**Kick-off: order-picking robot arm**

Warehouse customers lift heavy turned steel parts out of deep bins by hand. They want a floor-standing six-axis robot arm, supplied with its gripper, that picks the parts and sets them down at stations all round it. We plan 300 a year.

**Work**
- Payload 150 kg at the flange, tool included, its centre up to 250 mm out from the flange and 200 mm to the side.
- Reach 2.7 m from the first axis to the wrist centre.
- Speed: at least 90°/s on the three main axes and 150°/s on the wrist.
- No dead sector: every station can be reached, also those behind.
- First job: oily round parts, 60 to 65 mm, up to 8 kg, from compartments 250 mm square and 450 mm deep.
- Return to a taught point within ±0.5 mm.
- 20,000 hours between overhauls.

**Site**
- 10 to 55 °C, IP65 for the arm.
- 400 V three-phase, 23.1 kW of installed motor power at most, 6 bar air. The control cabinet is a separate project.
- Base with its sockets within 1.0 m square, on a concrete floor.
- Arm and tool at most 1,300 kg, for the site cranes.
- Tool flange to ISO 9409-1-125-6-M10, so that customers' tools fit.
- Safety to ISO 10218-1. Loss of power or air must drop neither arm nor part.

**Cost**
Factory cost at most 35,000 dollars.

**Means**
We are a mid-sized machine builder with machining, gear cutting, sheet metal, welding and assembly. We can't grind gear teeth or cut spiral bevels. Foundries, forges, moulders, extruders, heat treaters, electronics makers and the usual drive, hydraulic and pneumatic suppliers are within reach.

# The design

**1. What 150 kg at 2.7 m asks**

The payload weighs 150 × 9.81 = 1,471 N. I split the reach into 350 mm from the first axis to the shoulder, a 1,150 mm link arm and a 1,200 mm forearm. With the load at the flange, the outstretched arm asks an estimated 8.6 kN m at the shoulder. A centre 250 mm further out adds 0.4, so 9.0 kN m sizes A2.

**2. Holding the arm up inside 23.1 kW**

Through a 265:1 reducer, 9.0 kN m needs 34 N m at the motor before losses. A 5.5 kW motor gives 28. A larger motor breaks the power limit, so the arm gets a counterbalance.

- A coil spring for 38 kN, rising from 17 kN over 193 mm, stores about 6.6 kJ. At 0.2 kJ/kg that is some 33 kg of wire.
- An oil cylinder with two nitrogen accumulators (6.4 kg) does the same. Bore 80 and rod 40 give 3,770 mm²; at 100 bar that pulls 37.7 kN. On an effective lever of 0.182 m it gives 6.9 kN m.

Stretched out, A2 then holds 2.1 kN m. With the link arm steeper, the cylinder's lever and pull shrink, and at worst an estimated 4.5 remains. The barrel's 19 mm wall sees 16 × 80 / 38 = 34 MPa on average at 160 bar, and a disc bursts at 200 bar.

**3. Keeping motors out of the wrist**

Three wrist motors weigh 25.5 kg. At the wrist instead of 0.36 m behind the elbow, they would add 25.5 × 9.81 × 1.56 = 390 N m to A3, and wires would have to cross two turning joints. I put them behind the elbow. Three concentric shafts (45, 30 and 14 mm) run through the forearm; mitre gears and two spur trains in one cheek take A5 and A6 onward. The price is more gears, and A4 motion that disturbs A5 and A6, which the controller must cancel.

**4. Six reducers, two motors**

A planetary gear with 3 arcmin of play would move the wrist 2.4 mm at full reach. Cycloidal reducers with built-in main bearings avoid most of that and carry each link from one side. The cost aim decides the motors: one 5.5 kW type three times, one 2.2 kW type three times, together 23.1 kW.

| Axis | Holding load, kN m | Rated / peak, kN m | Total ratio | Speed, °/s |
|---|---|---|---|---|
| A1 | none | 4.9 / 12 | 256.5 | 105 |
| A2 | 4.5 | 6.3 / 16 | 265 | 107 |
| A3 | 3.4 + forearm | 4.4 / 11 | 250 | 114 |
| A4 | 0.8 | 1.0 / 2.0 | 220 | 179 |
| A5 | 0.8 | 1.0 / 2.0 | 231 | 172 |
| A6 | 0.3 | 0.6 / 1.2 | 157 | 219 |

For A3, the payload's centre can lie 506 mm beyond the wrist centre, so it gives 1,471 × 1.706 = 2.5 kN m, and a wrist of an estimated 75 kg gives 0.9. That leaves 1.0 for the forearm, which the rear motors partly balance. A1 only accelerates: an estimated 3,300 kg m², its own motor included, reaches full speed in 0.5 s at peak torque.

**5. More than a full turn, with the wires inside**

A harness outside the column would wrap round it. A hollow A1 reducer lets a fixed tube of 90 mm bore carry it up the middle. A fixed stop can't allow 370°, so the column's pin pushes a trailing stop along a track, onto a buffer at either end. A2 and A3 stop on buffered 40 mm pins.

**6. Iron round the bearings, aluminium far out**

At 300 a year, sand castings pay for their patterns and give hollow, curved links without welding. They mostly get 1.5° draft and 3 mm of stock on machined faces.

- Base, column, link arm, wrist body and swing housing are ductile iron. It grows with the steel bearings; an aluminium seat of 68 mm would open 0.03 mm over 40 K and let the wrist's mitre gears shift.
- The long forearm is aluminium A356 with 12 mm walls, as its weight loads both A2 and A3.
- At its narrowest the link arm is 208 × 171 mm with 14 mm walls. As a plain box it bends with about 10 MPa under an estimated 5.4 kN m, so stiffness and pouring set the wall.

Eight M24 anchors hold the base. For an estimated 49 kN m of tilt, the worst takes 49,000 × 0.450 / 0.827 = 26.7 kN, when the arm points along a foot.

**7. Teeth without a grinder**

Hardening distorts teeth, and we can't grind them. The fast rear pairs are lightly loaded, so they are tempered 42CrMo4, hobbed last on their finished seats. The slower, harder-worked wrist gears are case-hardened 16MnCr5. Their straight mitre teeth are smoothed by vibratory finishing, and shims set each mesh. The input bevel overhangs its bearings, so a 6904 in front takes the thrust and a 6804 floats 16 mm behind it.

**8. Reaching the floor of a bin**

A gripper directly under the flange would take valves and reader into the compartment. I keep those above and hang the gripper on a 75 mm square aluminium extrusion. Below the lance plate, 534 mm is free. The lowest 450 mm of it is about 160 mm wide with hoses.

The fingers have a vee with 20° flanks and rubber pads. With an estimated 420 N at the tips, the shape alone holds 2 × 420 × tan 20° = 306 N, against 78 N for an 8 kg part. A spring in the gripper keeps the grip without air. An overload unit protects the lance.

**9. Wires, air and a hose that winds**

Motor power, data, tool signals and air each plug into a panel at the rear of the base. Loose fine-stranded wires take the twist of A1. A box on the column reads the resolvers. The tool hose runs outside the wrist; a spring retractor on the forearm stores 650 mm of it for A4 to A6.

**Making**
- Castings: sand cast, milled; side holes drilled in jigs.
- Wrist root, tool flange, balancer cap, pins and spacers: turned.
- Gears: turned, then hobbed or milled.
- Carrier, hoods, link covers and brackets: laser-cut steel, bent where needed.
- Tool plates: milled aluminium.
- Bought: reducers, motors, bearings, seals, accumulators, gripper, valves, overload unit, sensors, clamps, retractor.

**Assembly and service**
1. Press the cable tube into the base; fit drain and trailing stop.
2. Screw the A1 reducer to the column, lower both, fit the A1 motor.
3. Fit the A2 reducer, link arm and A2 motor, then the forearm with its A3 reducer, and the A3 motor.
4. Slide in the three shafts, outermost first; close the gear case.
5. Build the wrist on the bench, push it onto the splines, fit its cover and the rear motors.
6. Pin and charge the counterbalance.
7. Fit harness and boxes, fill with oil, set the zero positions; fit tool and hose.

The motors unscrew from outside. Oil rooms have plugs, and A1 drains through a hose to the base's side.

**Check against the brief**
- Payload: to be tested. The drives' torques above suffice if the forearm stays within its 1.0 kN m on A3, which has to be worked out, and the suppliers must confirm the tilting moment on the reducers' bearings.
- Reach: missed by 4 mm, as A2's limit of −5° leaves 2,696 mm; the link arm must grow by 4 mm.
- Speed: met as top speeds, 105°/s and 172°/s at the slowest axes. Lifting the full payload at 90°/s can ask 4.5 × 1.57 = 7.1 kW of A2's 5.5 kW motor, and nearly as much of A3's, which they give only briefly. Their heating over the hardest cycle at 55 °C has to be worked out; if it is too much, the 23.1 kW must be shared out anew among the axes.
- No dead sector: met, 370°.
- Compartments: depth met, 534 mm. Width met for parts whose centre lies about 80 mm or more from the walls; missed for parts that lie along a wall, as a finger can't get behind them. A switchable permanent magnet beside the gripper must first draw such parts off the wall; its pull on oily steel and the width it adds have to be worked out and tested.
- Parts: size met for lying parts, the open fingers stand 72 mm apart; grip on oily parts to be tested. Missed for the heaviest: at 65 mm, 8 kg of solid steel is 8 / (7,850 × 0.00332) = 0.307 m long. Even cornerwise it needs (307 + 65) / √2 = 263 mm to lie flat, so it stands or leans, and the vee holds only lying parts. The fingers need a second, upright vee with pads for standing parts; how to take leaning ones has to be worked out and tested.
- ±0.5 mm: to be tested. Position is measured only at the motors.
- 20,000 hours: to be tested. The input bevel's front bearing is estimated at 49,000 in picking duty.
- Temperature and IP65: to be tested.
- Supply and power: met, 400 V and 23.1 kW; the gripper works on 6 bar.
- Base: met, 859 × 833 mm, inside 1.0 m square. Whether the concrete holds 26.7 kN an anchor is still to be worked out from its strength and the anchors' depth.
- Mass: to be weighed. 1,100 kg is budgeted and the castings may bring it to about 1,160, which leaves 140 for the stronger stops, the longer cylinder and the magnet.
- Tool flange: met, six M10 on a 125 mm circle, an 80 mm pilot and a 10 mm pin hole.
- Power loss: met for the arm. A2's brake holds 45 × 265 = 11.9 kN m, enough for the 9.0 without the counterbalance; the other brakes hold more than twice their axes' loads, the tightest being A3's with 11.3 against about 4.4. Part held without air or power: to be tested. The valves must be of a type that doesn't open the gripper when their current fails, which their order doesn't say yet.
- ISO 10218-1: missed at the stops, the rest to be tested. Stops must hold at full load and top speed, where A1 carries 0.5 × 3,300 × 1.83² = 5.5 kJ; its pin and buffer take 0.7. A1 to A3 need stronger stops with shock absorbers, sized for each axis at top speed and acting only beyond its range, which may make the castings round them heavier. The counterbalance needs a longer stroke to match, as its piston now meets the cylinder head about 4° past A2's −5°. A4 and A6 have software limits only.
- 300 a year: not shown. The processes chosen suit it, but our machine hours and the suppliers' capacity must be added up.
- Cost: not costed. Two motor types, bought reducers, sand castings and straight mitre teeth serve it. Before release, quotes and our own hours must be set against the 35,000 dollars.

Weak spots: within 20° of A5's stops the tool head can trap its hose. The hose needs a new path, clear of the tool head; until it has one, the cell's paths must avoid those poses. The smoothed mitre teeth will run less quietly than ground ones.

I haven't yet put the stronger stops, the longer cylinder, the longer link arm, the magnet, the upright vee, the new hose path or the valves' type into the model that follows. All seven hold up its release.

design.py (build123d, millimetres) builds the pieces and their assembly, and ends with product, the parts list, where each made piece names the folder of its shop programs. Its other words: bodies: what moves as one, the first standing still; joins: how the copies of a body hold; joints: a tree, each at 0 in the pose drawn; stops: copies that meet at the end of a range; loops: pins that close a linkage; couples: gears, screws, belts and cables; followers: pushed along until they touch; springs: their two ends; order: each copy with the way it comes from, and how far; show: about six seconds of the product at work; stands: false if it is held, hung or bolted down; mounted: what a wall, door or bench holds; pushed: stays until it is moved on; yearly: how many are made in a year; spec: the ratings, loads, sizes and flows of such a product; drives: what moves each axis; tools: tool points with their payload; harnesses: wires and cables with their ends, holds and runs, cut to length. Part 1 of 6:

FILE: design.py
"""Six-axis order-picking robot of the 150 kg, 2.7 m class, with its hose carrier and lance gripper."""

import functools
import math
from bisect import bisect
from collections import namedtuple
from itertools import accumulate

from build123d import *


# ---------------------------------------------------------------- kinds of feature

X, Y, Z = Vector(1, 0, 0), Vector(0, 1, 0), Vector(0, 0, 1)
ORIGIN = Vector(0, 0, 0)
PITCH = {3: 0.5, 4: 0.7, 5: 0.8, 6: 1, 8: 1.25, 10: 1.5, 12: 1.75, 16: 2, 20: 2.5, 24: 3}
CLEAR = {3: 3.4, 4: 4.5, 5: 5.5, 6: 6.6, 8: 9, 10: 11, 12: 13.5, 16: 17.5, 24: 26}
HEAD = {3: (5.5, 2.5), 4: (7, 3), 5: (8.5, 4), 6: (10, 5), 8: (13, 6), 10: (16, 8), 12: (18, 10), 16: (24, 14)}
LEAD = 0.5  # lead-in chamfer of shafts and bores
PRESS = 0.03  # interference of a press fit
SHRINK = 0.015  # of a hub that is shrunk on, or that carries bearing seats
SEAT, HOUSED = 0.011, 0.002  # of a bearing ring that turns: k5 on a shaft, K6 in a hub; a ring that stands still lies in H7
SLIP = 0.04  # play of a hub or spigot, off the shaft
LOOSE = 0.1  # play of a loose fit
SPLINE_PLAY = 0.07  # between the flanks of a spline or tenon
SHIM = 1  # behind each mitre gear; picked from 0.7 to 1.3, in steps of 0.05, to set the mesh
CLOSING_SHIM = {20: SHIM, 40: 0.5}  # under the circlip of the same shaft; picked last, to fill what the stack leaves
UNDERCUT = 3  # width of a round-bottomed thread relief
LIP = 1.4  # what a free seal stands into its rod or bore, on the diameter
SQUEEZE = 0.25  # of an O-ring's cord
GROOVE = 0.8  # what its groove is wider than the cord
CORD = 2
STOCK = 3  # machining stock on castings
DRAFT = 1.5

# A turned outline: (diameter, z) along the outside and the inside, grooves and recesses (diameter, from, to) in the two,
# and undercuts (diameter, middle).
Profile = namedtuple("Profile", "outside inside grooves recesses undercuts", defaults=((), (), (), ()))
# Holes that open toward `way`. kind: drill, flat (flat floor), sink (countersunk to twice the hole), ream or tap.
Holes = namedtuple("Holes", "name points way d depth kind pitch", defaults=("drill", None))
# A round seat whose floor lies at `centre`. `lead` chamfers its mouth, which lies `height` above the floor.
Seat = namedtuple("Seat", "name centre way d height lead", defaults=(0,))
# Screw seats that open outward from `centre`.
Scallops = namedtuple("Scallops", "name points way centre width height")
# A level channel with round ends, whose floor runs from a to b.
Channel = namedtuple("Channel", "name a b way width height")
Gear = namedtuple("Gear", "module teeth start end")
Bevel = namedtuple("Bevel", "module teeth face")
Key = namedtuple("Key", "width height length sunk")
# Four straight grooves in a shaft's end, and four lugs broached in its hub.
Spline = namedtuple("Spline", "d width depth")


def plane(point, way, turn=0):
    """The plane through a point that faces `way`, turned about its normal."""
    across = Y if abs(way.X) > 0.9 else X
    across -= way * across.dot(way)
    return Plane(Vector(point), across.rotate(Axis(ORIGIN, way), turn), way)


def at(point, way=Z, turn=0):
    return plane(point, way, turn).location


def ring(centre, way, circle, count, start=None):
    """Points evenly spaced on a bolt circle; the first lies half a pitch round unless `start` says otherwise."""
    start = 180 / count if start is None else start
    return [plane(centre, way, start + 360 * k / count).from_local_coords((circle / 2, 0)) for k in range(count)]


def corners(centre, way, long, wide):
    """Four points of a rectangle, or two of a line if one side is 0."""
    spots = sorted({(u * long / 2, v * wide / 2) for u in (-1, 1) for v in (-1, 1)})
    return [plane(centre, way).from_local_coords(spot) for spot in spots]


def shifted(points, by):
    return [Vector(point) + by for point in points]


def polar(radius, angle):
    return radius * math.cos(math.radians(angle)), radius * math.sin(math.radians(angle))


def about_y(centre, radius, angle, y):
    """The point at a radius and an elevation from an axis that runs along Y."""
    forward, up = polar(radius, angle)
    return Vector(centre.X + forward, y, centre.Z + up)


def steps(start, *runs, side=1, lead=LEAD):
    """A stepped outline from (diameter, up to z) runs, chamfered at each outer corner. side=-1: a bore."""
    points = []
    for k, (d, end) in enumerate(runs):
        rises = k == 0 or side * (d - runs[k - 1][0]) > 3 * lead
        falls = k == len(runs) - 1 or side * (d - runs[k + 1][0]) > 3 * lead
        points += [(d - 2 * side * lead, start), (d, start + lead)] if rises else [(d, start)]
        points += [(d, end - lead), (d - 2 * side * lead, end)] if falls else [(d, end)]
        start = end
    return points


def bores(start, *runs):
    return steps(start, *runs, side=-1)


def tip(gear):
    return gear.module * (gear.teeth + 2)


def minor(spline):
    """The bore of a splined hub, before it is broached."""
    return round(2 * math.hypot(spline.d / 2 - spline.depth + 0.2, spline.width / 2), 1)


def apart(gear, mate):
    return gear.module * (gear.teeth + mate.teeth) / 2


def meshed(turn, gear, mate, line, back=None):
    """The turn at which `mate` meshes with `gear`, which stands at `turn` and sees it in the direction `line`."""
    back = line + 180 if back is None else back
    return (back - 180 / mate.teeth + (line - turn) * gear.teeth / mate.teeth) % (360 / mate.teeth)


def cone_point(bevel, along, above):
    """(diameter, z) on a mitre gear with its apex at 0: `along` the pitch cone from the heel, `above` it in modules."""
    heel = bevel.module * bevel.teeth / math.sqrt(2)
    reach = heel + along
    rise = above * bevel.module * reach / heel
    return round((reach + rise) * math.sqrt(2), 2), round((reach - rise) / math.sqrt(2), 2)


def bevel_head(bevel, back):
    """The outline of a mitre gear's blank: toe, face cone, and a rim back to z = `back`."""
    crown = cone_point(bevel, 0, 1)
    return [cone_point(bevel, -bevel.face, 1), crown, (crown[0], back)]


# ---------------------------------------------------------------- axes and pose

SHOULDER = Vector(350, 0, 675)
LINK_LENGTH = 1150
ELBOW_OFFSET = 41
FOREARM_LENGTH = 1200
FLANGE_DISTANCE = 215
A2, A3 = -72, 86
A6 = 160  # its zero lies where the hose can wind equally far both ways
A5 = 90 - A2 - A3
RANGES = {"A1": (-185, 185), "A2": (-140, -5), "A3": (-120, 155), "A4": (-350, 350), "A5": (-125, 125), "A6": (-350, 350)}
MASTERING = {"A1": 0, "A2": -90, "A3": 110, "A4": 0, "A5": 0, "A6": 0}  # where each cartridge's feeler stands over its notch

# Each link's frame: X along the link, Y to the robot's left.
ROBOT = Rot(0, 0, -90)
LINK = ROBOT * Pos(SHOULDER) * Rot(0, A2, 0)
ARM = LINK * Pos(LINK_LENGTH, 0, 0) * Rot(0, A3, 0) * Pos(0, 0, -ELBOW_OFFSET)
WRIST = ARM * Pos(FOREARM_LENGTH, 0, 0)
SWING = WRIST * Rot(0, A5, 0)
TOOL = SWING * Pos(FLANGE_DISTANCE, 0, 0) * Rot(0, 90, 0)
ELBOW = Vector(0, 0, ELBOW_OFFSET)
LINK_TOP = Vector(LINK_LENGTH, 0, 0)

# ---------------------------------------------------------------- bought drives

# Cycloidal reducers, output face at z = 0. Screw rings: (circle, count, thread). An O-ring of `cord` lies in the case's spigot
# at z = `case_seal`
Reducer = namedtuple("Reducer", "flange body carrier length flange_from flange_to case_screws output_screws hollow cord case_seal face_seal")
A1_REDUCER = Reducer(500, 410, 370, 120, 50, 80, (464, 20, 12), (310, 16, 16), 150, 3, 98, 174)
A2_REDUCER = Reducer(390, 330, 280, 130, 77, 105, (362, 20, 12), (230, 12, 16), 56, 3, 115, None)
A3_REDUCER = Reducer(320, 270, 220, 105, 60, 82, (296, 16, 10), (175, 10, 16), 56, 3, 90, None)
WRIST_REDUCER = Reducer(184, 150, 126, 64, 17, 32, (168, 12, 8), (104, 8, 10), 60, CORD, 10.5, 120)
A6_REDUCER = WRIST_REDUCER._replace(output_screws=(102, 12, 8), case_seal=46, face_seal=None)
CASE_INSET = 4  # the carrier stands out of the case at both ends
WRIST_BOLT_GRIP = 55
RATIO = {"A1": 57, "A2": 265, "A3": 250, "A4": 67, "A5": 45, "A6": 47}  # of the reducers alone

# Servomotors, flange face at z = 0 and shaft toward -z; stator, brake and resolver end at the given z.
# Sockets: the power socket's thread, how far both stand over the flange and how far apart, and the power plug's diameter and length.
Motor = namedtuple("Motor", "square corner flange spigot circle screw shaft shaft_length key stator brake resolver rotor sockets")
Sockets = namedtuple("Sockets", "d rise apart plug reach")
MAIN_MOTOR = Motor(180, 240, 18, 130, 215, 12, 32, 58, Key(10, 8, 40, 5), 205, 280, 310, 110, Sockets(40, 23, 50, 46, 80))
WRIST_MOTOR = Motor(110, 148, 12, 95, 130, 8, 19, 40, Key(6, 6, 25, 3.5), 130, 188, 208, 64, Sockets(23, 18, 44, 28, 56))
MOTOR_COLLAR = 4  # spigot and shaft collar stand out of the flange
SOCKET_BACK, SOCKET_THREAD = 36, 8

SHORT_KEY, LONG_KEY = Key(6, 6, 14, 3.5), Key(8, 7, 18, 4)
KEY_HEADROOM = 0.3
BEARINGS = {"6002": (15, 32, 9), "6008": (40, 68, 15), "6206": (30, 62, 16), "6804": (20, 32, 7),
            "6805": (25, 37, 7), "6808": (40, 52, 7), "6812": (60, 78, 10), "6904": (20, 37, 9), "6909": (45, 68, 12)}
Circlip = namedtuple("Circlip", "groove width thick slot")
CIRCLIPS = {15: Circlip(14.3, 2.2, 1, 1.1), 20: Circlip(19, 2.6, 1.2, 1.3), 40: Circlip(37.5, 4.4, 1.75, 1.85),
            32: Circlip(33.7, -3.2, 1.2, 1.3), 62: Circlip(65, -5.5, 2, 2.15), 68: Circlip(71, -6.1, 2.5, 2.65)}
SHIMS = {20: 28, 30: 42, 40: 50}  # bore and outside, to DIN 988
PLUG_D, PLUG_PITCH, PLUG_LENGTH, PLUG_COLLAR = 16, 1.5, 12, 21
DIMPLE = (20, 6)
SET_SCREW = 6
EARTH_THREAD, EARTH_COLLAR = 6, 4
# A1 to A3 each stop on a pin that is pressed into a casting: at the drives' peak it bends with 260 MPa. Pin and buffer take 0.7 kJ,
# an overrun at set-up speed
STOP_D, STOP_SUNK, STOP_HEIGHT, STOP_BOSS = 40, 60, 50, 80
STOP_SHANK = STOP_D + 2 * PRESS
STOP_PIN = Profile(steps(-STOP_SUNK, (STOP_SHANK, STOP_HEIGHT), lead=1))
BUFFER_D, BUFFER_BORE, BUFFER_LENGTH = 60, STOP_D - 1, 48  # stretched over its pin
GAUGE_LUG, GAUGE_GAP = 14, 20  # from a mastering cartridge's seat: the far face of its lug, and the face with the notch
CLAMP_BORE, CLAMP_AXIS, CLAMP_SCREWS, CLAMP_WIDTH, CLAMP_FOOT = 48, 32, 92, 36, 12
SWIVEL_RING = ((56, -14), (60, 2))  # a swivel holder's ring: diameter and end of its neck and of its collar


def bolt_ring(centre, way, screws):
    return ring(centre, way, screws[0], screws[1])


def tapped_ring(name, centre, way, screws, depth):
    return Holes(name, bolt_ring(centre, way, screws), way, screws[2], depth, "tap")


def plug_port(name, points, way, depth):
    """A spot face and the plug's thread."""
    return [Holes(f"{name} spot face", shifted(points, way * 10), way, PLUG_COLLAR + 3, 10, "flat"),
            Holes(name, points, way, PLUG_D, depth, "tap", PLUG_PITCH)]


def squeezed(cord):
    return (1 - SQUEEZE) * cord


def sealed_seat(name, face, way, d, depth):
    """A spigot's seat, and round its mouth the recess for an O-ring."""
    recess = squeezed(CORD)
    return [Seat(f"{name} seal", face - way * recess, way, d + 2 * (CORD + GROOVE), recess), Seat(name, face - way * depth, way, d, depth - recess, LEAD)]


def set_screw_hole(hub, bore, z):
    return Holes("set screw", [Vector(0, hub / 2, z)], Y, SET_SCREW, (hub - bore) / 2 + 3, "tap")


def tooling_holes(points, way, depth):
    """Holes that hold a casting while its joint face is cut, each at the floor of a cast dimple."""
    return Holes("tooling holes", shifted(points, way * -DIMPLE[1]), way, 8.5, depth)


def small_port(name, points, way, depth):
    """The spot face and thread of an M10 oil plug."""
    return [Holes(f"{name} spot face", shifted(points, way * 5), way, 16, 5, "flat"), Holes(name, points, way, 10, depth, "tap", 1)]


def stop_seat(face, way):
    return Seat("stop pin seat", face - way * STOP_SUNK, way, STOP_D, STOP_SUNK, 1)


def gauge_thread(point, way):
    return Holes("cartridge thread", [point], way, 8, GAUGE_GAP + 1, "tap")


def gauge_port(point, way):
    return [Holes("cartridge seat", [point + way * 18], way, 22, 18, "flat"), gauge_thread(point, way)]


def notch(point, way):
    return Holes("mastering notch", [point], way, 6, 0.5)


def centre_notch(point, way):
    return Holes("mastering notch", [point], way, 2, 1.5, "sink")


def clamp_holes(place):
    """The two screws of a conduit clamp, whose bore runs along the x of its place."""
    return [(place * Pos(0, side * CLAMP_SCREWS / 2, 0)).position for side in (-1, 1)]


def housing(number):
    """Bore (H7) and depth of a ball bearing's seat in a casting."""
    return BEARINGS[number][1:]


def clip_groove(size, z):
    return CIRCLIPS[size].groove, z, z + CIRCLIPS[size].slot


# ---------------------------------------------------------------- base

BASE_SOLE, FOOT_TOP, BASE_CEILING, BASE_SEAT, BASE_TOP = 6, 44, 135, 170, 173
BASE_OUTSIDE = [(700, BASE_SOLE), (670, 100, 60), (570, 160, 40), (420, 165, 5), (416, BASE_TOP + STOCK)]
BASE_INSIDE = [(656, BASE_SOLE), (630, 88, 40), (550, BASE_CEILING + 3, 30), (344, BASE_CEILING + 3), (338, BASE_CEILING - STOCK)]
FOOT_WIDTH, FOOT_REACH, RIB = 230, 500, 24
ANCHORS = [Vector(450, side * 65, 0).rotate(Axis.Z, turn) for turn in range(45, 360, 90) for side in (-1, 1)]
BASE_PIN_HOLES = [Vector(385, 70, 0).rotate(Axis.Z, turn) for turn in range(45, 360, 90)]
TUNNEL_FACE, TUNNEL_WIDTH, TUNNEL_TOP, TUNNEL_WALL = -410, 280, 156, 22
# The wiring room is shut by the tray on its closed-cell gasket below and by a boot round the conduit above
TRAY_D, TRAY_THICK, TRAY_FACE, TRAY_SCREWS = 696, 1.5, BASE_SOLE + STOCK, ring(ORIGIN, Z, 678, 16)
TRAY_GASKET, TRAY_GASKET_FITTED, TRAY_GASKET_BORE = 3, 2.2, 660
TRAY_UNDERSIDE = TRAY_FACE - TRAY_GASKET_FITTED - TRAY_THICK
PANEL = Vector(TUNNEL_FACE, 0, (BASE_SOLE + TUNNEL_TOP) / 2)
PANEL_SIZE, PANEL_THICK = (272, 146), 4
GASKET, GASKET_FITTED = 1, 0.8
PANEL_SCREWS = corners(ORIGIN, Z, 254, 128) + corners(ORIGIN, Z, 84, 128)
BASE_CLAMP = at((*polar(232, 130), 118), -Z, -40)  # a hand reaches it through the tunnel
TUBE_D, TUBE_BORE, TUBE_TOP, BOOT_NECK = 100, 90, 408, 55
TUBE_GROOVE = (TUBE_D - 4, 150, 153.15)
A1_FOOT = Vector(0, 0, BASE_SEAT)
A1_DRAIN, DRAIN_OUTLET, SKIRT_WALL = Vector(0, -70, BASE_CEILING), Vector(0, -343, 60), 27  # a hose leads from the one to the other
FITTING_REACH, FITTING_BORE, ELBOW_RISE = 26, 6, 18
BASE_EARTH, CELL_EARTH = Vector(-235, -90, 126), Vector(-385, 100, TUNNEL_TOP - 2)
POST_FOOT, POST_HEIGHT, POST_PEG = Vector(-332, 0, TUNNEL_TOP - 2), 90, (16, 15)
NOTCH_POST = Profile(steps(1 - POST_PEG[1], (POST_PEG[0] + PRESS, 0), (24, POST_HEIGHT)))
A1_NOTCH = POST_FOOT + Z * POST_HEIGHT

# The column's stop pin pushes a trailing stop along its track, onto a buffer at 186.5 degrees either way.
TRACK, TRACK_WIDTH, TRACK_DEPTH, TRACK_TRAVEL = Vector(275, 0, 160), 50, 30, 67
TRAILING_LENGTH, TRAILING_FOOT, HORN, HORN_HEIGHT = 90, TRACK_DEPTH - 3 * LOOSE, (30, 32), 32
TRACK_TOP, TRACK_COVER, TRACK_COVER_THICK = TRACK + Z * TRACK_DEPTH, (96, 380), 8
TRACK_ENDS = corners(TRACK, Z, 0, 2 * TRACK_TRAVEL + TRAILING_LENGTH + TRACK_WIDTH)
TRACK_SCREWS = [point for pitch in (70, 210) for point in corners(TRACK_TOP, Z, 72, pitch)]
TRACK_COVER_HOLES = Holes("screws", shifted(TRACK_SCREWS, Z * TRACK_COVER_THICK - TRACK_TOP), Z, CLEAR[8], TRACK_COVER_THICK + 1, "sink")

BASE_PINS = Holes("locating pin holes", shifted(BASE_PIN_HOLES, Z * (FOOT_TOP + STOCK)), Z, 8, FOOT_TOP)
BASE_CUTS = [
    *[Seat("sole", point, -Z, 96, STOCK) for point in ANCHORS],
    Seat("tray face", Z * TRAY_FACE, -Z, TRAY_D + 8, STOCK),
    Holes("tray screws", shifted(TRAY_SCREWS, Z * TRAY_FACE), -Z, 4, 11, "tap"),
    Seat("screw face", Z * BASE_CEILING, -Z, 346, STOCK),
    Seat("top face", Z * BASE_TOP, Z, 424, STOCK),
    Seat("reducer seat", A1_FOOT, Z, A1_REDUCER.carrier, BASE_TOP - BASE_SEAT, 1),
    Seat("tube bore", Z * (BASE_CEILING - 1), Z, TUBE_D, BASE_SEAT - BASE_CEILING + 1, 1),
    *[Seat("anchor seat", point + Z * FOOT_TOP, Z, 56, 4) for point in ANCHORS],
    *[Seat("anchor hole", point - Z * 0.5, Z, CLEAR[24], FOOT_TOP + 0.5) for point in ANCHORS],
    Holes("reducer screws", bolt_ring(A1_FOOT, Z, A1_REDUCER.output_screws), Z, CLEAR[16], 37),
    Seat("panel face", PANEL, -X, 330, STOCK + 4),
    Holes("panel screws", [plane(PANEL, -X).from_local_coords(p) for p in PANEL_SCREWS], -X, 6, 13, "tap"),
    Seat("clamp pad", BASE_CLAMP.position, -Z, 122, STOCK),
    Holes("clamp screws", clamp_holes(BASE_CLAMP), -Z, 8, 16, "tap"),
    Holes("drain elbow", [A1_DRAIN], -Z, PLUG_D, 15, "tap", PLUG_PITCH),
    Holes("oil drain", [A1_DRAIN], -Z, 10, BASE_SEAT - BASE_CEILING + 1),
    Holes("drain outlet", [DRAIN_OUTLET], -Y, PLUG_D, SKIRT_WALL + 3, "tap", PLUG_PITCH),
    Channel("track face", *corners(TRACK_TOP, Z, 0, TRACK_COVER[1] - 80), Z, TRACK_COVER[0] + 8, STOCK),
    Channel("track", *TRACK_ENDS, Z, TRACK_WIDTH, TRACK_DEPTH),
    Holes("track screws", TRACK_SCREWS, Z, 8, 20, "tap"),
    Seat("post face", POST_FOOT, Z, 28, STOCK),
    Seat("post seat", POST_FOOT - Z * POST_PEG[1], Z, *POST_PEG, LEAD),
    Seat("inner earth seat", BASE_EARTH, -Z, 32, STOCK),
    Holes("inner earth stud", [BASE_EARTH], -Z, EARTH_THREAD, 10, "tap"),
    Seat("earth seat", CELL_EARTH, Z, 24, STOCK),
    Holes("outer earth stud", [CELL_EARTH], Z, EARTH_THREAD, 10, "tap"),
]
CABLE_TUBE = Profile(steps(BASE_CEILING - 8, (108, BASE_CEILING), (TUBE_D + 2 * PRESS, BASE_SEAT), (TUBE_D - SLIP, TUBE_TOP), lead=1),
                     steps(BASE_CEILING - 8, (TUBE_BORE, TUBE_TOP), side=-1, lead=2.5), [TUBE_GROOVE])

# ---------------------------------------------------------------- column

RING_FOOT = BASE_SEAT + A1_REDUCER.flange_to
RING_SEAT, OIL_CEILING, DECK = 288, 354, 400  # the ring under its pockets is thick enough to feed the blocks between them
COLUMN_FOOT = [(510, RING_FOOT - STOCK), (506, 316, 14), (440, 332, 16), (430, 362, 10)]
# The neck's level sections: z, centre x and y, half length and half width.
NECK = [(340, 0, 0, 211, 211), (375, 26, 12, 240, 208), (420, 85, 45, 285, 182), (480, 170, 88, 285, 125), (560, 250, 112, 215, 80)]
# The cheek's sections: y, centre x and z, half length and half width, and the lean of the section.
CHEEK = [(-STOCK, 350, 675, 215, 215, 0), (40, 346, 672, 222, 217, 1), (100, 325, 655, 255, 220, 5),
         (160, 300, 636, 290, 218, 9), (200, 292, 630, 298, 207, 11), (224, 296, 636, 282, 186, 11)]
CHEEK_ROOM = [(58, 339, 667, 200, 186, 0), (110, 320, 651, 238, 198, 5), (160, 300, 636, 268, 197, 9), (203, 296, 635, 262, 176, 11)]
WINDOW = [(185, 305, 655, 230, 151, 11), (212, 305, 655, 231, 152, 11), (222, 305, 655, 238, 158, 11), (240, 305, 655, 252, 170, 11)]
CHEEK_SLANT = 38
COLUMN_WALL = 20
BAY_FRONT, BAY_SIDE = 85, 112  # the open bay round the A1 motor and the harness
BALANCER_PIVOT, BALANCER_Y = Vector(-345, 0, 715), -230
EYE_WIDTH, BALL_WIDTH, PIN_D, PIN_LENGTH = 50, 28, 40, 115
PIN_BORE, PIN_DEPTH = PIN_D + 0.035, PIN_LENGTH + 0.5  # F7 in the link arm's fork
# In the column the pin stands in an H7 bore, and its screw clamps head, bearing and spacer against the pivot face.
PIVOT_FACE = BALANCER_Y + EYE_WIDTH / 2 + 0.5
PIVOT_PIN = BALANCER_PIVOT + Y * (BALANCER_Y - BALL_WIDTH / 2)
BEAM_END = 70
TRUSS_Y, TRUSS_THICK, TRUSS_TOP = 142, 44, 706
TRUSS = [(150, 400), (150, 745), (80, 700), (-385, 700), (-385, 620), (-250, 460), (-80, 345), (60, 345)]
TRUSS_WINDOW = [(-60, 630), (-320, 630), (-150, 470)]
STRUT_Y, STRUT_THICK = -146, 40
STRUT = [(-310, 745), (-385, 700), (-235, 440), (-110, 345), (150, 345), (130, 410)]  # takes the balancer's pull
A1_STOP = Vector(-TRACK.X, 0, RING_FOOT)
A2_STOP_RADIUS, A2_STOP_ANGLE = 252, 155
A2_BUFFER = about_y(SHOULDER, A2_STOP_RADIUS, A2_STOP_ANGLE, 0)  # between the link arm's two lugs
STOP_LUGS = [A2_STOP_ANGLE + end + side * 15 for end, side in zip(RANGES["A2"], (-1, 1))]
A1_GAUGE, A2_GAUGE = A1_NOTCH + Z * GAUGE_GAP, about_y(SHOULDER, A2_STOP_RADIUS, STOP_LUGS[0] - MASTERING["A2"], 12)
GAUGE_GUARD = 26  # the lug on top of the shoulder stands so far round its cartridge
LIFTING_POINTS = [Vector(283, 26, 886), Vector(BALANCER_PIVOT.X, -124, 768), Vector(-352, TRUSS_Y, 703)]  # for three M20 eyebolts
RIM_PAD = (176, 126, 58)  # on the window's rim: its place along and across the cheek, and its turn
HUB_SWEEP = 272  # room for the link arm's hub and its stop lugs

CENTRE_GEAR = Gear(3, 90, 128, 150)
A1_PINION_TEETH = Gear(3, 20, -104, -78)
A1_PINION = Profile(steps(A1_PINION_TEETH.start, (tip(A1_PINION_TEETH), A1_PINION_TEETH.end), (50, -MOTOR_COLLAR)),
                    bores(A1_PINION_TEETH.start, (MAIN_MOTOR.shaft - SHRINK, -MOTOR_COLLAR)))
A1_SET_SCREW = set_screw_hole(50, MAIN_MOTOR.shaft, -30)
A1_MOTOR = Vector(-apart(CENTRE_GEAR, A1_PINION_TEETH), 0, DECK)
A2_MOTOR = SHOULDER + Y * 75
A1_SEAL = (TUBE_D, 120, 12)
# The ring's twenty screws hold 28 kN m by friction. The neck overhangs their pockets, where no cutter or driver reaches: they go in
# from below, into threads in the ring, and a cap covers each end that shows in a pocket
RING_SCREWS = bolt_ring(Z * RING_FOOT, Z, A1_REDUCER.case_screws)
OPEN_SCREWS, THREAD_CAP = [p for p in RING_SCREWS if p.X > -220], (15, 12)
RING_POCKETS = Scallops("ring nut pockets", [Vector(0.985 * p.X, 0.985 * p.Y, RING_SEAT) for p in OPEN_SCREWS], Z, Z * RING_SEAT, 19, 55)
COLUMN_PLUGS = [Vector(30, -95, DECK - 3)]
A2_PLUGS = [about_y(SHOULDER, 144, angle, 57) for angle in (50, 240)]
CONVERTER = Vector(-195, 165, TRUSS_TOP)
CONVERTER_FEET = corners((CONVERTER.X, TRUSS_Y, TRUSS_TOP), Z, 160, 0)
RISER_FEET = corners((-28, TRUSS_Y, TRUSS_TOP), Z, 36, 0)
REAR_CLAMP = at((BALANCER_PIVOT.X, -20, 768), Z)
OUTRIGGER_FEET = corners((-110, -172, 440), -Y, 60, 0)
CABLE_PORT, PORT_WAY, PORT_D, PORT_CONDUIT = Vector(73, 103, 520), Vector(*polar(1, 45)), 60, 24  # from the bay into the cheek
BRANCH_CLIP, BRANCH_CLIP_BORE, BRANCH_CLIP_SCREW = Vector(-392, -25, 664), 22, -21  # holds the A1 motor's conduit

RING_TOOLING = tooling_holes([Vector(*polar(A1_REDUCER.case_screws[0] / 2, angle), RING_FOOT) for angle in (-126, -90, -54, 90, 108, 126)], -Z, 78)
CHEEK_TOOLING = tooling_holes([about_y(SHOULDER, A2_REDUCER.case_screws[0] / 2, angle, 0) for angle in (180, 216, 252)], -Y, 64)
TRUSS_HOLES = Holes("tooling holes", [Vector(x, TRUSS_Y - TRUSS_THICK / 2, 665) for x in (-175, -130, -75, 20)], -Y, 8.5, TRUSS_THICK + 1)
COLUMN_TOOLING = [RING_TOOLING, CHEEK_TOOLING, TRUSS_HOLES, Holes("stop pin hole", [A1_STOP - Z * STOCK], -Z, STOP_D - 1, STOP_SUNK + 16)]
COLUMN_CUTS = [
    Seat("ring face", Z * RING_FOOT, -Z, 580, STOCK),
    Seat("A1 reducer seat", Z * (RING_FOOT + 38), -Z, A1_REDUCER.body, 38, 1),
    Holes("ring screw shanks", RING_SCREWS, -Z, CLEAR[12], 10),
    Holes("ring screws", RING_SCREWS, -Z, 12, RING_SEAT - RING_FOOT + 10, "tap"),
    Seat("stop face", A1_STOP - X * 20, -Z, 112, STOCK),
    stop_seat(A1_STOP, -Z),
    gauge_thread(A1_GAUGE - Z * GAUGE_LUG, -Z),
    Seat("A1 motor face", A1_MOTOR, Z, 208, STOCK),
    *[Seat("A1 motor corner", point, Z, 60, STOCK) for point in ring(A1_MOTOR, Z, MAIN_MOTOR.circle, 4)],
    Seat("seal face", Z * DECK, Z, 136, STOCK),
    *sealed_seat("A1 motor seat", A1_MOTOR, Z, MAIN_MOTOR.spigot, 6),
    Seat("seal seat", Z * (DECK - A1_SEAL[2]), Z, A1_SEAL[1], A1_SEAL[2], 1),
    Holes("A1 motor screws", ring(A1_MOTOR, Z, MAIN_MOTOR.circle, 4), Z, 12, 25, "tap"),
    Holes("A1 oil port spot face", shifted(COLUMN_PLUGS, Z * 2), Z, PLUG_COLLAR + 3, 2, "flat"),
    Holes("A1 oil port", [Vector(p.X, p.Y, OIL_CEILING) for p in COLUMN_PLUGS], -Z, PLUG_D, 48, "tap", PLUG_PITCH),
    Seat("shoulder face", SHOULDER, -Y, 440, STOCK),
    Seat("buffer face", A2_BUFFER, -Y, 110, STOCK),
    Seat("A2 reducer seat", SHOULDER + Y * 28, -Y, A2_REDUCER.body, 28, 1),
    tapped_ring("A2 reducer screws", SHOULDER, -Y, A2_REDUCER.case_screws, 26),
    stop_seat(A2_BUFFER, -Y),
    gauge_thread(A2_GAUGE - Y * GAUGE_LUG, -Y),
    Seat("pivot face", BALANCER_PIVOT + Y * PIVOT_FACE, -Y, 110, STOCK),
    Seat("pivot bore", PIVOT_PIN + Y * PIN_DEPTH, -Y, PIN_D, PIVOT_PIN.Y + PIN_DEPTH - PIVOT_FACE, 1),
    Holes("pivot screw", [PIVOT_PIN + Y * PIN_DEPTH], -Y, 12, 23, "tap"),
    Seat("outrigger pad", (OUTRIGGER_FEET[0] + OUTRIGGER_FEET[1]) / 2, -Y, 110, STOCK),
    Holes("outrigger screws", OUTRIGGER_FEET, -Y, 8, 16, "tap"),
    Seat("A2 motor face", A2_MOTOR, Y, 244, STOCK),
    *sealed_seat("A2 motor seat", A2_MOTOR, Y, MAIN_MOTOR.spigot, 6),
    Holes("A2 motor screws", ring(A2_MOTOR, Y, MAIN_MOTOR.circle, 4), Y, 12, 25, "tap"),
    *plug_port("A2 oil port", A2_PLUGS, Y, 19),
    Holes("lifting threads", LIFTING_POINTS, Z, 20, 30, "tap"),
    *[Seat("box pad", point, Z, 50, STOCK) for point in CONVERTER_FEET],
    Seat("riser pad", (RISER_FEET[0] + RISER_FEET[1]) / 2, Z, 100, 8),
    Holes("box screws", CONVERTER_FEET, Z, 6, 14, "tap"),
    Holes("riser screws", RISER_FEET, Z, 8, 16, "tap"),
    Seat("clamp pad", REAR_CLAMP.position, Z, 130, STOCK),
    Holes("clamp screws", clamp_holes(REAR_CLAMP), Z, 8, 16, "tap"),
    Holes("clip screw", [BRANCH_CLIP + Y * BRANCH_CLIP_SCREW], -X, 4, 10, "tap"),
]

# ---------------------------------------------------------------- link arm

LINK_FACE, LINK_PARTING, LINK_WALL = -145, -230, 14
# x, half width, far face
LINK_SECTIONS = [(-172, 172, -298), (30, 173, -300), (200, 162, -320), (400, 135, -332), (650, 117, -330),
                 (900, 104, -316), (1040, 116, -302), (1135, 134, -296), (1284, 134, -296)]
A2_OUTPUT = Y * -A2_REDUCER.flange_to
A3_OUTPUT_Y = -150
HUB_PLATE, HUB_WEB = 35, 18
HUB_SKIRT = [(326, -190), (362, -140, 60), (396, -72, 30), (436, -48, 10), (436, -30, 6), (426, -24), (426, -4, 3)]
HUB_POCKET = [(274, A2_OUTPUT.Y + STOCK), (275, -95), (344, -95, 4), (350, -52, 8), (400, -45, 5), (404, 0)]
Opening = namedtuple("Opening", "centre hole boss circle")  # on the far side
SHOULDER_OPENING = Opening(Y * -314, 272, 316, 294)
ELBOW_OPENING = Opening(LINK_TOP + Y * -300, 208, 248, 228)
COVER_THICK, COVER_SCREWS = 3, 4
LEVER_RADIUS = 185
PIVOT_ELEVATION = math.degrees(math.atan2(BALANCER_PIVOT.Z - SHOULDER.Z, BALANCER_PIVOT.X - SHOULDER.X))
LEVER = about_y(ORIGIN, LEVER_RADIUS, PIVOT_ELEVATION - 90, 0)  # no pull with the link arm upright
LEVER_PIN = LEVER + Y * -286
LUG_FACE, LUG_WIDTH, LUG_THICK, LUG_REACH = A2_GAUGE.Y - GAUGE_GAP, 60, 36, 266
A3_GAUGE_RADIUS, A3_GAUGE_ANGLE = 174, 70
A3_GAUGE = about_y(LINK_TOP, A3_GAUGE_RADIUS, A3_GAUGE_ANGLE, -161.5)
CORE_PLUG = Vector(745, LINK_FACE - 2, 10)
LINK_CLAMPS = [at((x, -344, 0), -Y) for x in (360, 720)]
LINK_EARTH = Vector(500, -329, 50)

HUB_FACES = [(A2_OUTPUT, 190), (LINK_TOP + Y * A3_OUTPUT_Y, 140)]  # each with the width of its thin middle
LINK_TOOLING = [tooling_holes(ring(centre, Y, d - 44, 4), Y, HUB_WEB) for centre, d in HUB_FACES]
LINK_CUTS = [
    Seat("shoulder face", A2_OUTPUT + Y * 3, Y, 336, 8),
    Seat("shoulder seat", A2_OUTPUT, Y, A2_REDUCER.carrier, 3, 1),
    Holes("shoulder screws", bolt_ring(A2_OUTPUT, Y, A2_REDUCER.output_screws), Y, CLEAR[16], HUB_PLATE + 5),
    Seat("elbow face", LINK_TOP + Y * (A3_OUTPUT_Y + 3), Y, 290, 6),
    Seat("elbow seat", LINK_TOP + Y * A3_OUTPUT_Y, Y, A3_REDUCER.carrier, 3, 1),
    Holes("elbow screws", bolt_ring(LINK_TOP + Y * A3_OUTPUT_Y, Y, A3_REDUCER.output_screws), Y, CLEAR[16], HUB_PLATE + 5),
    notch(about_y(ORIGIN, A2_STOP_RADIUS, STOP_LUGS[0], LUG_FACE), Y),
    gauge_thread(A3_GAUGE + Y * GAUGE_LUG, Y),
    Seat("core plug face", CORE_PLUG, Y, 52, 3),
    Seat("core plug hole", CORE_PLUG - Y * 16, Y, 40, 16),
    Holes("load fixing holes", corners((905, LINK_FACE, 0), Y, 0, 80), Y, 10, 19, "tap"),
    Seat("shoulder screw face", A2_OUTPUT - Y * HUB_PLATE, -Y, 262, STOCK),
    Seat("elbow screw face", LINK_TOP + Y * (A3_OUTPUT_Y - HUB_PLATE), -Y, 204, STOCK),
    *[Seat("cover face", o.centre, -Y, o.boss + 8, STOCK) for o in (SHOULDER_OPENING, ELBOW_OPENING)],
    *[Holes("cover screws", ring(o.centre, -Y, o.circle, COVER_SCREWS), -Y, 6, 11, "tap") for o in (SHOULDER_OPENING, ELBOW_OPENING)],
    Seat("pin face", LEVER_PIN, -Y, 60, 34),
    Seat("pin bore", LEVER_PIN + Y * PIN_DEPTH, -Y, PIN_BORE, PIN_DEPTH, 1),
    Holes("pin screw", [LEVER_PIN + Y * PIN_DEPTH], -Y, 12, 23, "tap"),
    *[Seat("clamp pad", place.position, -Y, 130, STOCK) for place in LINK_CLAMPS],
    *[Holes("clamp screws", clamp_holes(place), -Y, 8, 16, "tap") for place in LINK_CLAMPS],
    Holes("lifting threads", [place.position for place in LINK_CLAMPS], -Y, 16, 36, "tap"),
    Seat("earth seat", LINK_EARTH, -Y, 24, 6),
    Holes("earth stud", [LINK_EARTH], -Y, EARTH_THREAD, LINK_WALL + 3, "tap"),
]

# ---------------------------------------------------------------- counterbalance: z from the fixed pivot, y up

# Oil on the rod side pulls the link arm upright. With 40 bar of nitrogen it is filled to 45 bar, link arm upright; with the link arm
# lowered it stands at 100 bar (155 when hot and fast) and takes 6,800 of the 8,600 N m that weight and payload ask of A2.
ROD_END = (ROBOT.inverse() * LINK * Pos(LEVER)).position
BALANCER_LENGTH = (ROD_END - BALANCER_PIVOT).length
BALANCER = ROBOT * Plane(BALANCER_PIVOT + Y * BALANCER_Y, Y, ROD_END - BALANCER_PIVOT).location
ROD = BALANCER * Pos(0, 0, BALANCER_LENGTH)
BARREL_D, BARREL_BORE, BARREL_FROM, BARREL_TO, BARREL_SCREWS = 120, 80, 93, 351, (102, 8, 8)
# The pull swings from 17 to 58 kN: 23 MPa each way in the three M35 x 1.5 threads, which bear 42 for ever.
EYE_D, EYE_SHANK, EYE_REACH, EYE_THREAD, EYE_PITCH, STUD = 76, 56, 66, 35, 1.5, 26
STUD_SHOULDER, STUD_NECK, LOCK_NUT = 78, 32, (52, 8)
# Each eye aligns itself on a sealed spherical plain bearing GE 40 (ISO 12240-1), which bears 277 kN moving and 460 kN at rest.
EYE_BORE, EYE_RACE, EYE_BALL, EYE_SHOULDER = 62, 22, 53, 56
ROD_D, PISTON_FACE, PISTON_LENGTH, PISTON_SOCKET = 40, -377, 30, 9
BUSH, ROD_FLATS = (ROD_D, 44, 30), (36, -100, -82)
HEAD_THICK, HEAD_SPIGOT = 45, 10
ACCUMULATORS = [Vector(side * 85, 79, BARREL_TO) for side in (-1, 1)]
BURST_PORT = Vector(0, ACCUMULATORS[1].Y, BARREL_TO)  # its disc opens at 200 bar, under the accumulators' 210, and blows along the barrel
HEAD_EAR = 20  # the link arm passes over the head, also when it is on its rear buffer
GALLERY = BARREL_TO + 26
GAUGE_PORT = Vector(-ACCUMULATORS[1].X - HEAD_EAR, ACCUMULATORS[1].Y, GALLERY)
BLEED_PORT, FILL_PORT = Vector(0, ACCUMULATORS[1].Y + HEAD_EAR, GALLERY), Vector(-GAUGE_PORT.X, GAUGE_PORT.Y, GALLERY)
PISTON_TRAVEL = (BARREL_FROM + 6 + PISTON_LENGTH, BARREL_TO - HEAD_SPIGOT)  # A2's buffer is met before either end
ROD_SEAL, PISTON_SEAL = (ROD_D, 50, 7), (70, BARREL_BORE, 6)
WIPER_Z = BARREL_TO + HEAD_THICK - ROD_SEAL[2]

HEAD_RECESS, RECESS_FLOOR, BARREL_MOUTH = 89, BARREL_TO - 2, (82.5, 4)  # the mouth leads the piston seal in at 17 degrees
BARREL = Profile(steps(BARREL_FROM, (BARREL_D - 2, BARREL_TO)),
                 [*bores(BARREL_FROM, (BARREL_BORE, RECESS_FLOOR))[:2], (BARREL_BORE, RECESS_FLOOR - BARREL_MOUTH[1]), (BARREL_MOUTH[0], RECESS_FLOOR),
                  (HEAD_RECESS, RECESS_FLOOR), *bores(RECESS_FLOOR, (HEAD_RECESS, BARREL_TO))[2:]])
BARREL_CUTS = [tapped_ring("cap screws", Z * BARREL_FROM, -Z, BARREL_SCREWS, 17), tapped_ring("head screws", Z * BARREL_TO, Z, BARREL_SCREWS, 17)]
BARREL_CAP = Profile(steps(EYE_REACH - STUD, (EYE_THREAD, STUD_SHOULDER), (BARREL_D - 2, BARREL_FROM), (BARREL_BORE - LOOSE, BARREL_FROM + 6), lead=1),
                     undercuts=[(STUD_NECK, STUD_SHOULDER - UNDERCUT / 2)])
VENT = Vector(0, 1 - BARREL_D / 2, (STUD_SHOULDER + BARREL_FROM) / 2)
BARREL_CAP_CUTS = [Holes("screws", bolt_ring(Z * STUD_SHOULDER, -Z, BARREL_SCREWS), -Z, CLEAR[8], 17)]
VENT_HOLES = [Holes("breather", [VENT], -Y, 10, 10, "tap", 1), Holes("vent", [VENT], -Y, 5, 28), Holes("vent", [Vector(0, -34, BARREL_FROM + 6)], Z, 4, 13)]
ROD_HEEL, ROD_TAIL = PISTON_FACE - PISTON_SOCKET, PISTON_FACE - PISTON_LENGTH + 1
ROD_GROOVE = (ROD_D - 2 * squeezed(CORD), PISTON_FACE - 6, PISTON_FACE - 3.35)
PISTON_ROD = Profile(steps(ROD_TAIL, (EYE_THREAD, ROD_HEEL), (ROD_D - SLIP, -STUD_SHOULDER), (EYE_THREAD, STUD - EYE_REACH), lead=1), grooves=[ROD_GROOVE],
                     undercuts=[(STUD_NECK, ROD_HEEL - UNDERCUT / 2), (STUD_NECK, UNDERCUT / 2 - STUD_SHOULDER)])
CAP_THREADS = [(EYE_REACH - STUD, STUD_SHOULDER - UNDERCUT)]
ROD_THREADS = [(ROD_TAIL, ROD_HEEL - UNDERCUT), (STUD - EYE_REACH, UNDERCUT - STUD_SHOULDER)]
PISTON_GROOVE, GUIDE_GROOVE, GUIDE_RING = PISTON_FACE - 12, PISTON_FACE - 24, (77, BARREL_BORE - SLIP, 6)
PISTON = Profile(steps(PISTON_FACE - PISTON_LENGTH, (BARREL_BORE - 0.5, PISTON_FACE)),
                 bores(PISTON_FACE - PISTON_LENGTH, (EYE_THREAD - EYE_PITCH, ROD_HEEL), (ROD_D, PISTON_FACE)),
                 [(d, z, z + width) for (d, _, width), z in ((PISTON_SEAL, PISTON_GROOVE), (GUIDE_RING, GUIDE_GROOVE))])
PISTON_THREAD = Holes("rod thread", [Z * PISTON_FACE], Z, EYE_THREAD, PISTON_LENGTH + 3, "tap", EYE_PITCH)
PISTON_HOLES = Holes("pin spanner holes", corners(Z * (PISTON_FACE - PISTON_LENGTH), Z, 56, 0), -Z, 6, 8)
EYE_CUTS = [Seat("bearing seat", X * (EYE_RACE / 2), -X, EYE_BORE - SHRINK, (EYE_WIDTH + EYE_RACE) / 2, 1),
            Seat("shoulder", X * (EYE_WIDTH / 2 + 1), -X, EYE_SHOULDER, (EYE_WIDTH - EYE_RACE) / 2 + 1),
            Holes("stud thread", [Z * EYE_REACH], Z, EYE_THREAD, STUD + 3, "tap", EYE_PITCH)]
EYE_GROOVE = Seat("circlip groove", X * (-EYE_RACE / 2), -X, CIRCLIPS[EYE_BORE].groove, CIRCLIPS[EYE_BORE].slot)
PIVOT_SPACER = Profile(steps(BALL_WIDTH, (46, BALL_WIDTH + 3), (EYE_SHOULDER - 1, PIVOT_FACE - PIVOT_PIN.Y)),
                       bores(BALL_WIDTH, (PIN_D + LOOSE, PIVOT_FACE - PIVOT_PIN.Y)))
SEAL_GROOVE = Seat("rod seal groove", Z * (BARREL_TO + 1), -Z, ROD_SEAL[1], ROD_SEAL[2] + 1)  # closed on both sides; the seal is folded in
HEAD_CUTS = [
    Seat("rod hole", Z * (BARREL_TO + HEAD_THICK + 1), -Z, ROD_D + 2 * LOOSE, HEAD_THICK + HEAD_SPIGOT + 1, LEAD),
    Seat("wiper seat", Z * WIPER_Z, Z, ROD_SEAL[1], ROD_SEAL[2], LEAD),
    Seat("bush seat", Z * (WIPER_Z - BUSH[2]), Z, BUSH[1], BUSH[2], LEAD),
    Holes("screws", bolt_ring(Z * BARREL_TO, -Z, BARREL_SCREWS), -Z, CLEAR[8], HEAD_THICK + 1),
    Holes("oil way", [Vector(0, 33, BARREL_TO - HEAD_SPIGOT)], -Z, 8, GALLERY - BARREL_TO + HEAD_SPIGOT),
    Holes("rear ports", [*ACCUMULATORS, BURST_PORT], -Z, PLUG_D, 15, "tap", PLUG_PITCH),
    Holes("rear ways", [*ACCUMULATORS, BURST_PORT], -Z, 8, GALLERY - BARREL_TO),
    Holes("riser", [BLEED_PORT], Y, 13, 68),
    *[Holes("gallery", [point], way, 13, FILL_PORT.X) for point, way in ((FILL_PORT, X), (GAUGE_PORT, -X))],
    Holes("bleed port", [BLEED_PORT], Y, PLUG_D, PLUG_LENGTH + 1, "tap", PLUG_PITCH),
    *[Holes("port", [point], way, PLUG_D, 15, "tap", PLUG_PITCH) for point, way in ((FILL_PORT, X), (GAUGE_PORT, -X))],
]
PIN_HEAD, PIN_SCREW_SEAT, PIN_RACE = 8, 5, PIN_D - 0.005  # h5
BALANCER_PIN = Profile(steps(-PIN_HEAD, (50, 0), (PIN_RACE, PIN_LENGTH), lead=1),
                       [(20, -PIN_HEAD), (20, PIN_SCREW_SEAT), (CLEAR[12], PIN_SCREW_SEAT), (CLEAR[12], PIN_LENGTH)])

# ---------------------------------------------------------------- forearm and wrist gear case

ARM_REAR, ARM_FRONT, ARM_WALL, REAR_WALL = -185, 890, 12, 18
# x, bottom, top, far side, near side, fullness
ARM_SECTIONS = [(ARM_REAR - STOCK, -170, 150, -138, 135, 3.6), (-100, -167, 150, -132, 135, 3.5), (30, -159, 147, -125, 135, 3.2),
                (150, -146, 141, -120, 132, 2.6), (270, -130, 129, -117, 123, 2.15), (430, -117, 117, -116, 116, 2),
                (ARM_FRONT + STOCK, -115, 115, -115, 115, 2)]

A3_FACE = ELBOW + Y * (A3_OUTPUT_Y + A3_REDUCER.flange_to)
A3_FLOOR, A3_WALL, A3_BARREL = -42, -28, 344
A3_MOTOR = ELBOW + Y * 85
MOTOR_POCKET = 236
A3_SEAL = (30, 47, 7)
A3_PORTS = [(about_y(ELBOW, A3_BARREL / 2 - 1, angle, A3_FLOOR - 6), about_y(ORIGIN, 1, angle, 0)) for angle in (45, 135)]
A3_BUFFER = about_y(ELBOW, 222, 17.5, -140)
A3_NOTCH = about_y(ELBOW, A3_GAUGE_RADIUS, A3_GAUGE_ANGLE + MASTERING["A3"], A3_GAUGE.Y + GAUGE_GAP)
ROOT_SPIGOT, ROOT_SCREWS, ROOT_HEEL = 194, (210, 12, 8), 885
ROOT_PIN = Vector(ARM_FRONT, ROOT_SCREWS[0] / 2, 0)  # clocks the wrist
CARRIER_UNDERSIDE, CARRIER_THICK = 216, 8
CARRIER_POSTS = [Vector(x, 0, CARRIER_UNDERSIDE) for x in (-130, 120)]
STRUT_PAD = Vector(365, 0, 126)
ARM_PLUG = Vector(412, 113, -14)
CASE_DEPTH, CASE_LID, CASE_WALL = 80, 16, 8
CASE_FACE = ARM_REAR - CASE_DEPTH
CASE_SCREWS = [Vector(ARM_REAR, y, z) for y, z in ((116, 38), (116, -48), (-42, 129), (-104, 88), (-104, -106), (-36, -150), (60, -146))]
CASE_PLUGS = [Vector(CASE_FACE, -62, 80), Vector(CASE_FACE, -62, -105)]
CASE_DOWELS = [Vector(ARM_REAR, -78, 114), Vector(ARM_REAR, 12, -153)]

# Three spur pairs turn three concentric shafts, at 2,000, 2,600 and 3,400 rpm at most
# Their teeth are fast (13 to 18 m/s at most) but lightly loaded: 520 MPa on the flanks at rated torque, where tempered 42CrMo4 bears 780.
# They are hobbed last, on the ground seats, and no hardening distorts them; the shop has no gear grinder
REAR = ARM * at(X * ARM_REAR, -X)
REAR_WHEEL_TEETH = {"A4": Gear(1.5, 82, 4, 20), "A5": Gear(1.5, 77, 24, 40), "A6": Gear(1.5, 67, 44, 60)}
REAR_PINION_TEETH = {axis: Gear(g.module, 107 - g.teeth, g.start - 1 - CASE_DEPTH, g.end + 1 - CASE_DEPTH) for axis, g in REAR_WHEEL_TEETH.items()}
MOTOR_ANGLE = {"A4": 180, "A5": -60, "A6": 60}
MOTOR_SPOT = {axis: Vector(*polar(apart(g, REAR_PINION_TEETH[axis]), MOTOR_ANGLE[axis]), CASE_DEPTH) for axis, g in REAR_WHEEL_TEETH.items()}
WRIST_MOTORS = [plane(X * ARM_REAR, -X).from_local_coords(spot) for spot in MOTOR_SPOT.values()]
REAR_PINION = {axis: Profile(steps(g.start, (tip(g), g.end), (32, -MOTOR_COLLAR)), bores(g.start, (WRIST_MOTOR.shaft - SHRINK, -MOTOR_COLLAR)))
               for axis, g in REAR_PINION_TEETH.items()}
REAR_SET_SCREW = set_screw_hole(32, WRIST_MOTOR.shaft, -11)
# Each shaft is pressed into its rear wheel up to the ends of its grooves; its front spline slides as the forearm warms.
Shaft = namedtuple("Shaft", "d bore front rear spline front_grooves rear_grooves")
SHAFTS = {"A4": Shaft(45, 36.2, -1096, 7.5, Spline(44.5, 6, 2), -1064, -6),
          "A5": Shaft(30, 19.6, -1138, 31, Spline(29.5, 6, 2), -1109, 22),
          "A6": Shaft(14, 0, -1161.5, 70, Spline(13.5, 4, 2), -1139, 52)}
# Two needle bearings in each tube carry the shaft inside it, and a bearing in the forearm's bulkhead steadies all three:
# none whirls under 5,000 rpm. Each cup is pressed into an N6 seat at the end of a G7 run-in, whose mouth holds a lip seal.
NEEDLE_BEARINGS, NEEDLE_DEPTH = {"A4": (30, 37, 12), "A5": (14, 20, 12)}, {"A4": 220, "A5": 194}
NEEDLE_GRIP, RUN_IN = 0.02, 0.025
MOUTH_SEALS, MOUTH_DEPTH = {"A4": (30, 37, 4), "A5": (14, 20, 3)}, 8
SHAFT_SEAL, CORE_NECK = (45, 62, 8), 56
STEADY, BULKHEAD_FACE = 700, 718
STEADY_HUB, STEADY_CORE = 86, BEARINGS["6909"][1] - 2 * STOCK  # cored out, so that the bulkhead feeds the hub as it freezes
# The seal plate, shut in behind the wrist root, closes the A4 reducer's oil room right behind the reducer. Nine tenths full,
# with 0.5 l, it keeps the reducer in oil however the forearm stands.
PLATE_BACK, PLATE_FLOOR, REAR_SEAL, FRONT_SEAL = 868, 877, ARM_REAR + 30, 864
PLATE_GROOVE = (ROOT_SPIGOT - 2 * squeezed(CORD), PLATE_BACK + 4, PLATE_BACK + 6.65)
SEAL_PLATE = Profile(steps(FRONT_SEAL - 3, (76, PLATE_BACK), (ROOT_SPIGOT - LOOSE, ROOT_HEEL - 2 * LOOSE)),
                     bores(FRONT_SEAL - 3, (52, FRONT_SEAL), (SHAFT_SEAL[1], PLATE_FLOOR), (184, ROOT_HEEL - 2 * LOOSE)), [PLATE_GROOVE])
STEADY_GROOVE = Seat("steady circlip groove", X * (STEADY + BEARINGS["6909"][2]), X, CIRCLIPS[68].groove, CIRCLIPS[68].slot)
END_FLOAT = 0.4  # of the three rear wheels between forearm and gear case


def hub_bore(axis, end):
    """The runs of a rear wheel's bore: the press seat, and the part that is splined."""
    size = SHAFTS[axis]
    return (size.d - SHRINK, size.rear_grooves), (minor(size.spline), end)


def in_both_ends(axis, depth):
    """Places at a depth in a tube's two ends, each facing its mouth."""
    return [at(Z * (SHAFTS[axis].front + depth), -Z), at(Z * (SHAFTS[axis].rear - depth))]


def shaft_profile(axis):
    """The splined ends are ground under size, so that they pass needles and lips."""
    size = SHAFTS[axis]
    d, start, end = size.spline.d, size.front_grooves + size.spline.width / 2, size.rear_grooves - size.spline.width / 2
    ends = steps(size.front, (d, size.rear), lead=0.4)
    outside = [*ends[:2], (d, start + LEAD), (size.d, start + 1.5), (size.d, end - 1.5), (d, end - LEAD), *ends[2:]]
    if not size.bore:
        return Profile(outside)
    (_, cup, width), start, end = NEEDLE_BEARINGS[axis], size.front + NEEDLE_DEPTH[axis], size.rear - NEEDLE_DEPTH[axis]
    return Profile(outside, steps(size.front, (cup + RUN_IN, start - width), (cup - NEEDLE_GRIP, start), (size.bore, end),
                                  (cup - NEEDLE_GRIP, end + width), (cup + RUN_IN, size.rear), side=-1, lead=0.4))


REAR_WHEEL = {
    "A4": Profile(steps(-20, (59, -10), (60 + SEAT, 0), (65, 4), (tip(REAR_WHEEL_TEETH["A4"]), 20)),
                  bores(-20, *hub_bore("A4", 8), (49.5, 13), (52 - HOUSED, 20))),
    "A5": Profile(steps(9, (39, 13), (40 + SEAT, 20), (43.5, 24), (tip(REAR_WHEEL_TEETH["A5"]), 40)),
                  bores(9, *hub_bore("A5", 31.5), (34.5, 33), (37 - HOUSED, 40))),
    "A6": Profile(steps(33, (25 + SEAT, 40), (28, 44), (tip(REAR_WHEEL_TEETH["A6"]), 60), (28, 64), (25 + SEAT, 71)),
                  bores(33, *hub_bore("A6", 71))),
}
# The elbow shaft is fixed on the motor's shaft
INPUT_SPLINE, ELBOW_GROOVES, ELBOW_SLOT, MOTOR_SOCKET_BORE = SHAFTS["A5"].spline, (-84, -49.5), 29, MAIN_MOTOR.shaft + SLIP
ELBOW_HUB, ELBOW_END_PLAY = 48, 2
ELBOW_SET_SCREW = set_screw_hole(ELBOW_HUB, MAIN_MOTOR.shaft, 38)
ELBOW_SHAFT = Profile(steps(ELBOW_GROOVES[0], (INPUT_SPLINE.d, -46), (A3_SEAL[0], 20), (ELBOW_HUB, A3_MOTOR.Y - MOTOR_COLLAR)),
                      [(0, 26), (MOTOR_SOCKET_BORE, 26), (MOTOR_SOCKET_BORE, 80), (MOTOR_SOCKET_BORE + 2, 81)])

POST_HOLES = Holes("tooling holes", shifted(CARRIER_POSTS, Vector(0, 31, -22)), Y, 8.5, 64)
# Four tie rods through rear wall and bulkhead hold the casting upright while its ends are cut
TIE_RODS, BULKHEAD_FRONT = [Vector(0, y, side * z) for y, z in ((-18, 62), (48, 44)) for side in (-1, 1)], STEADY + 8
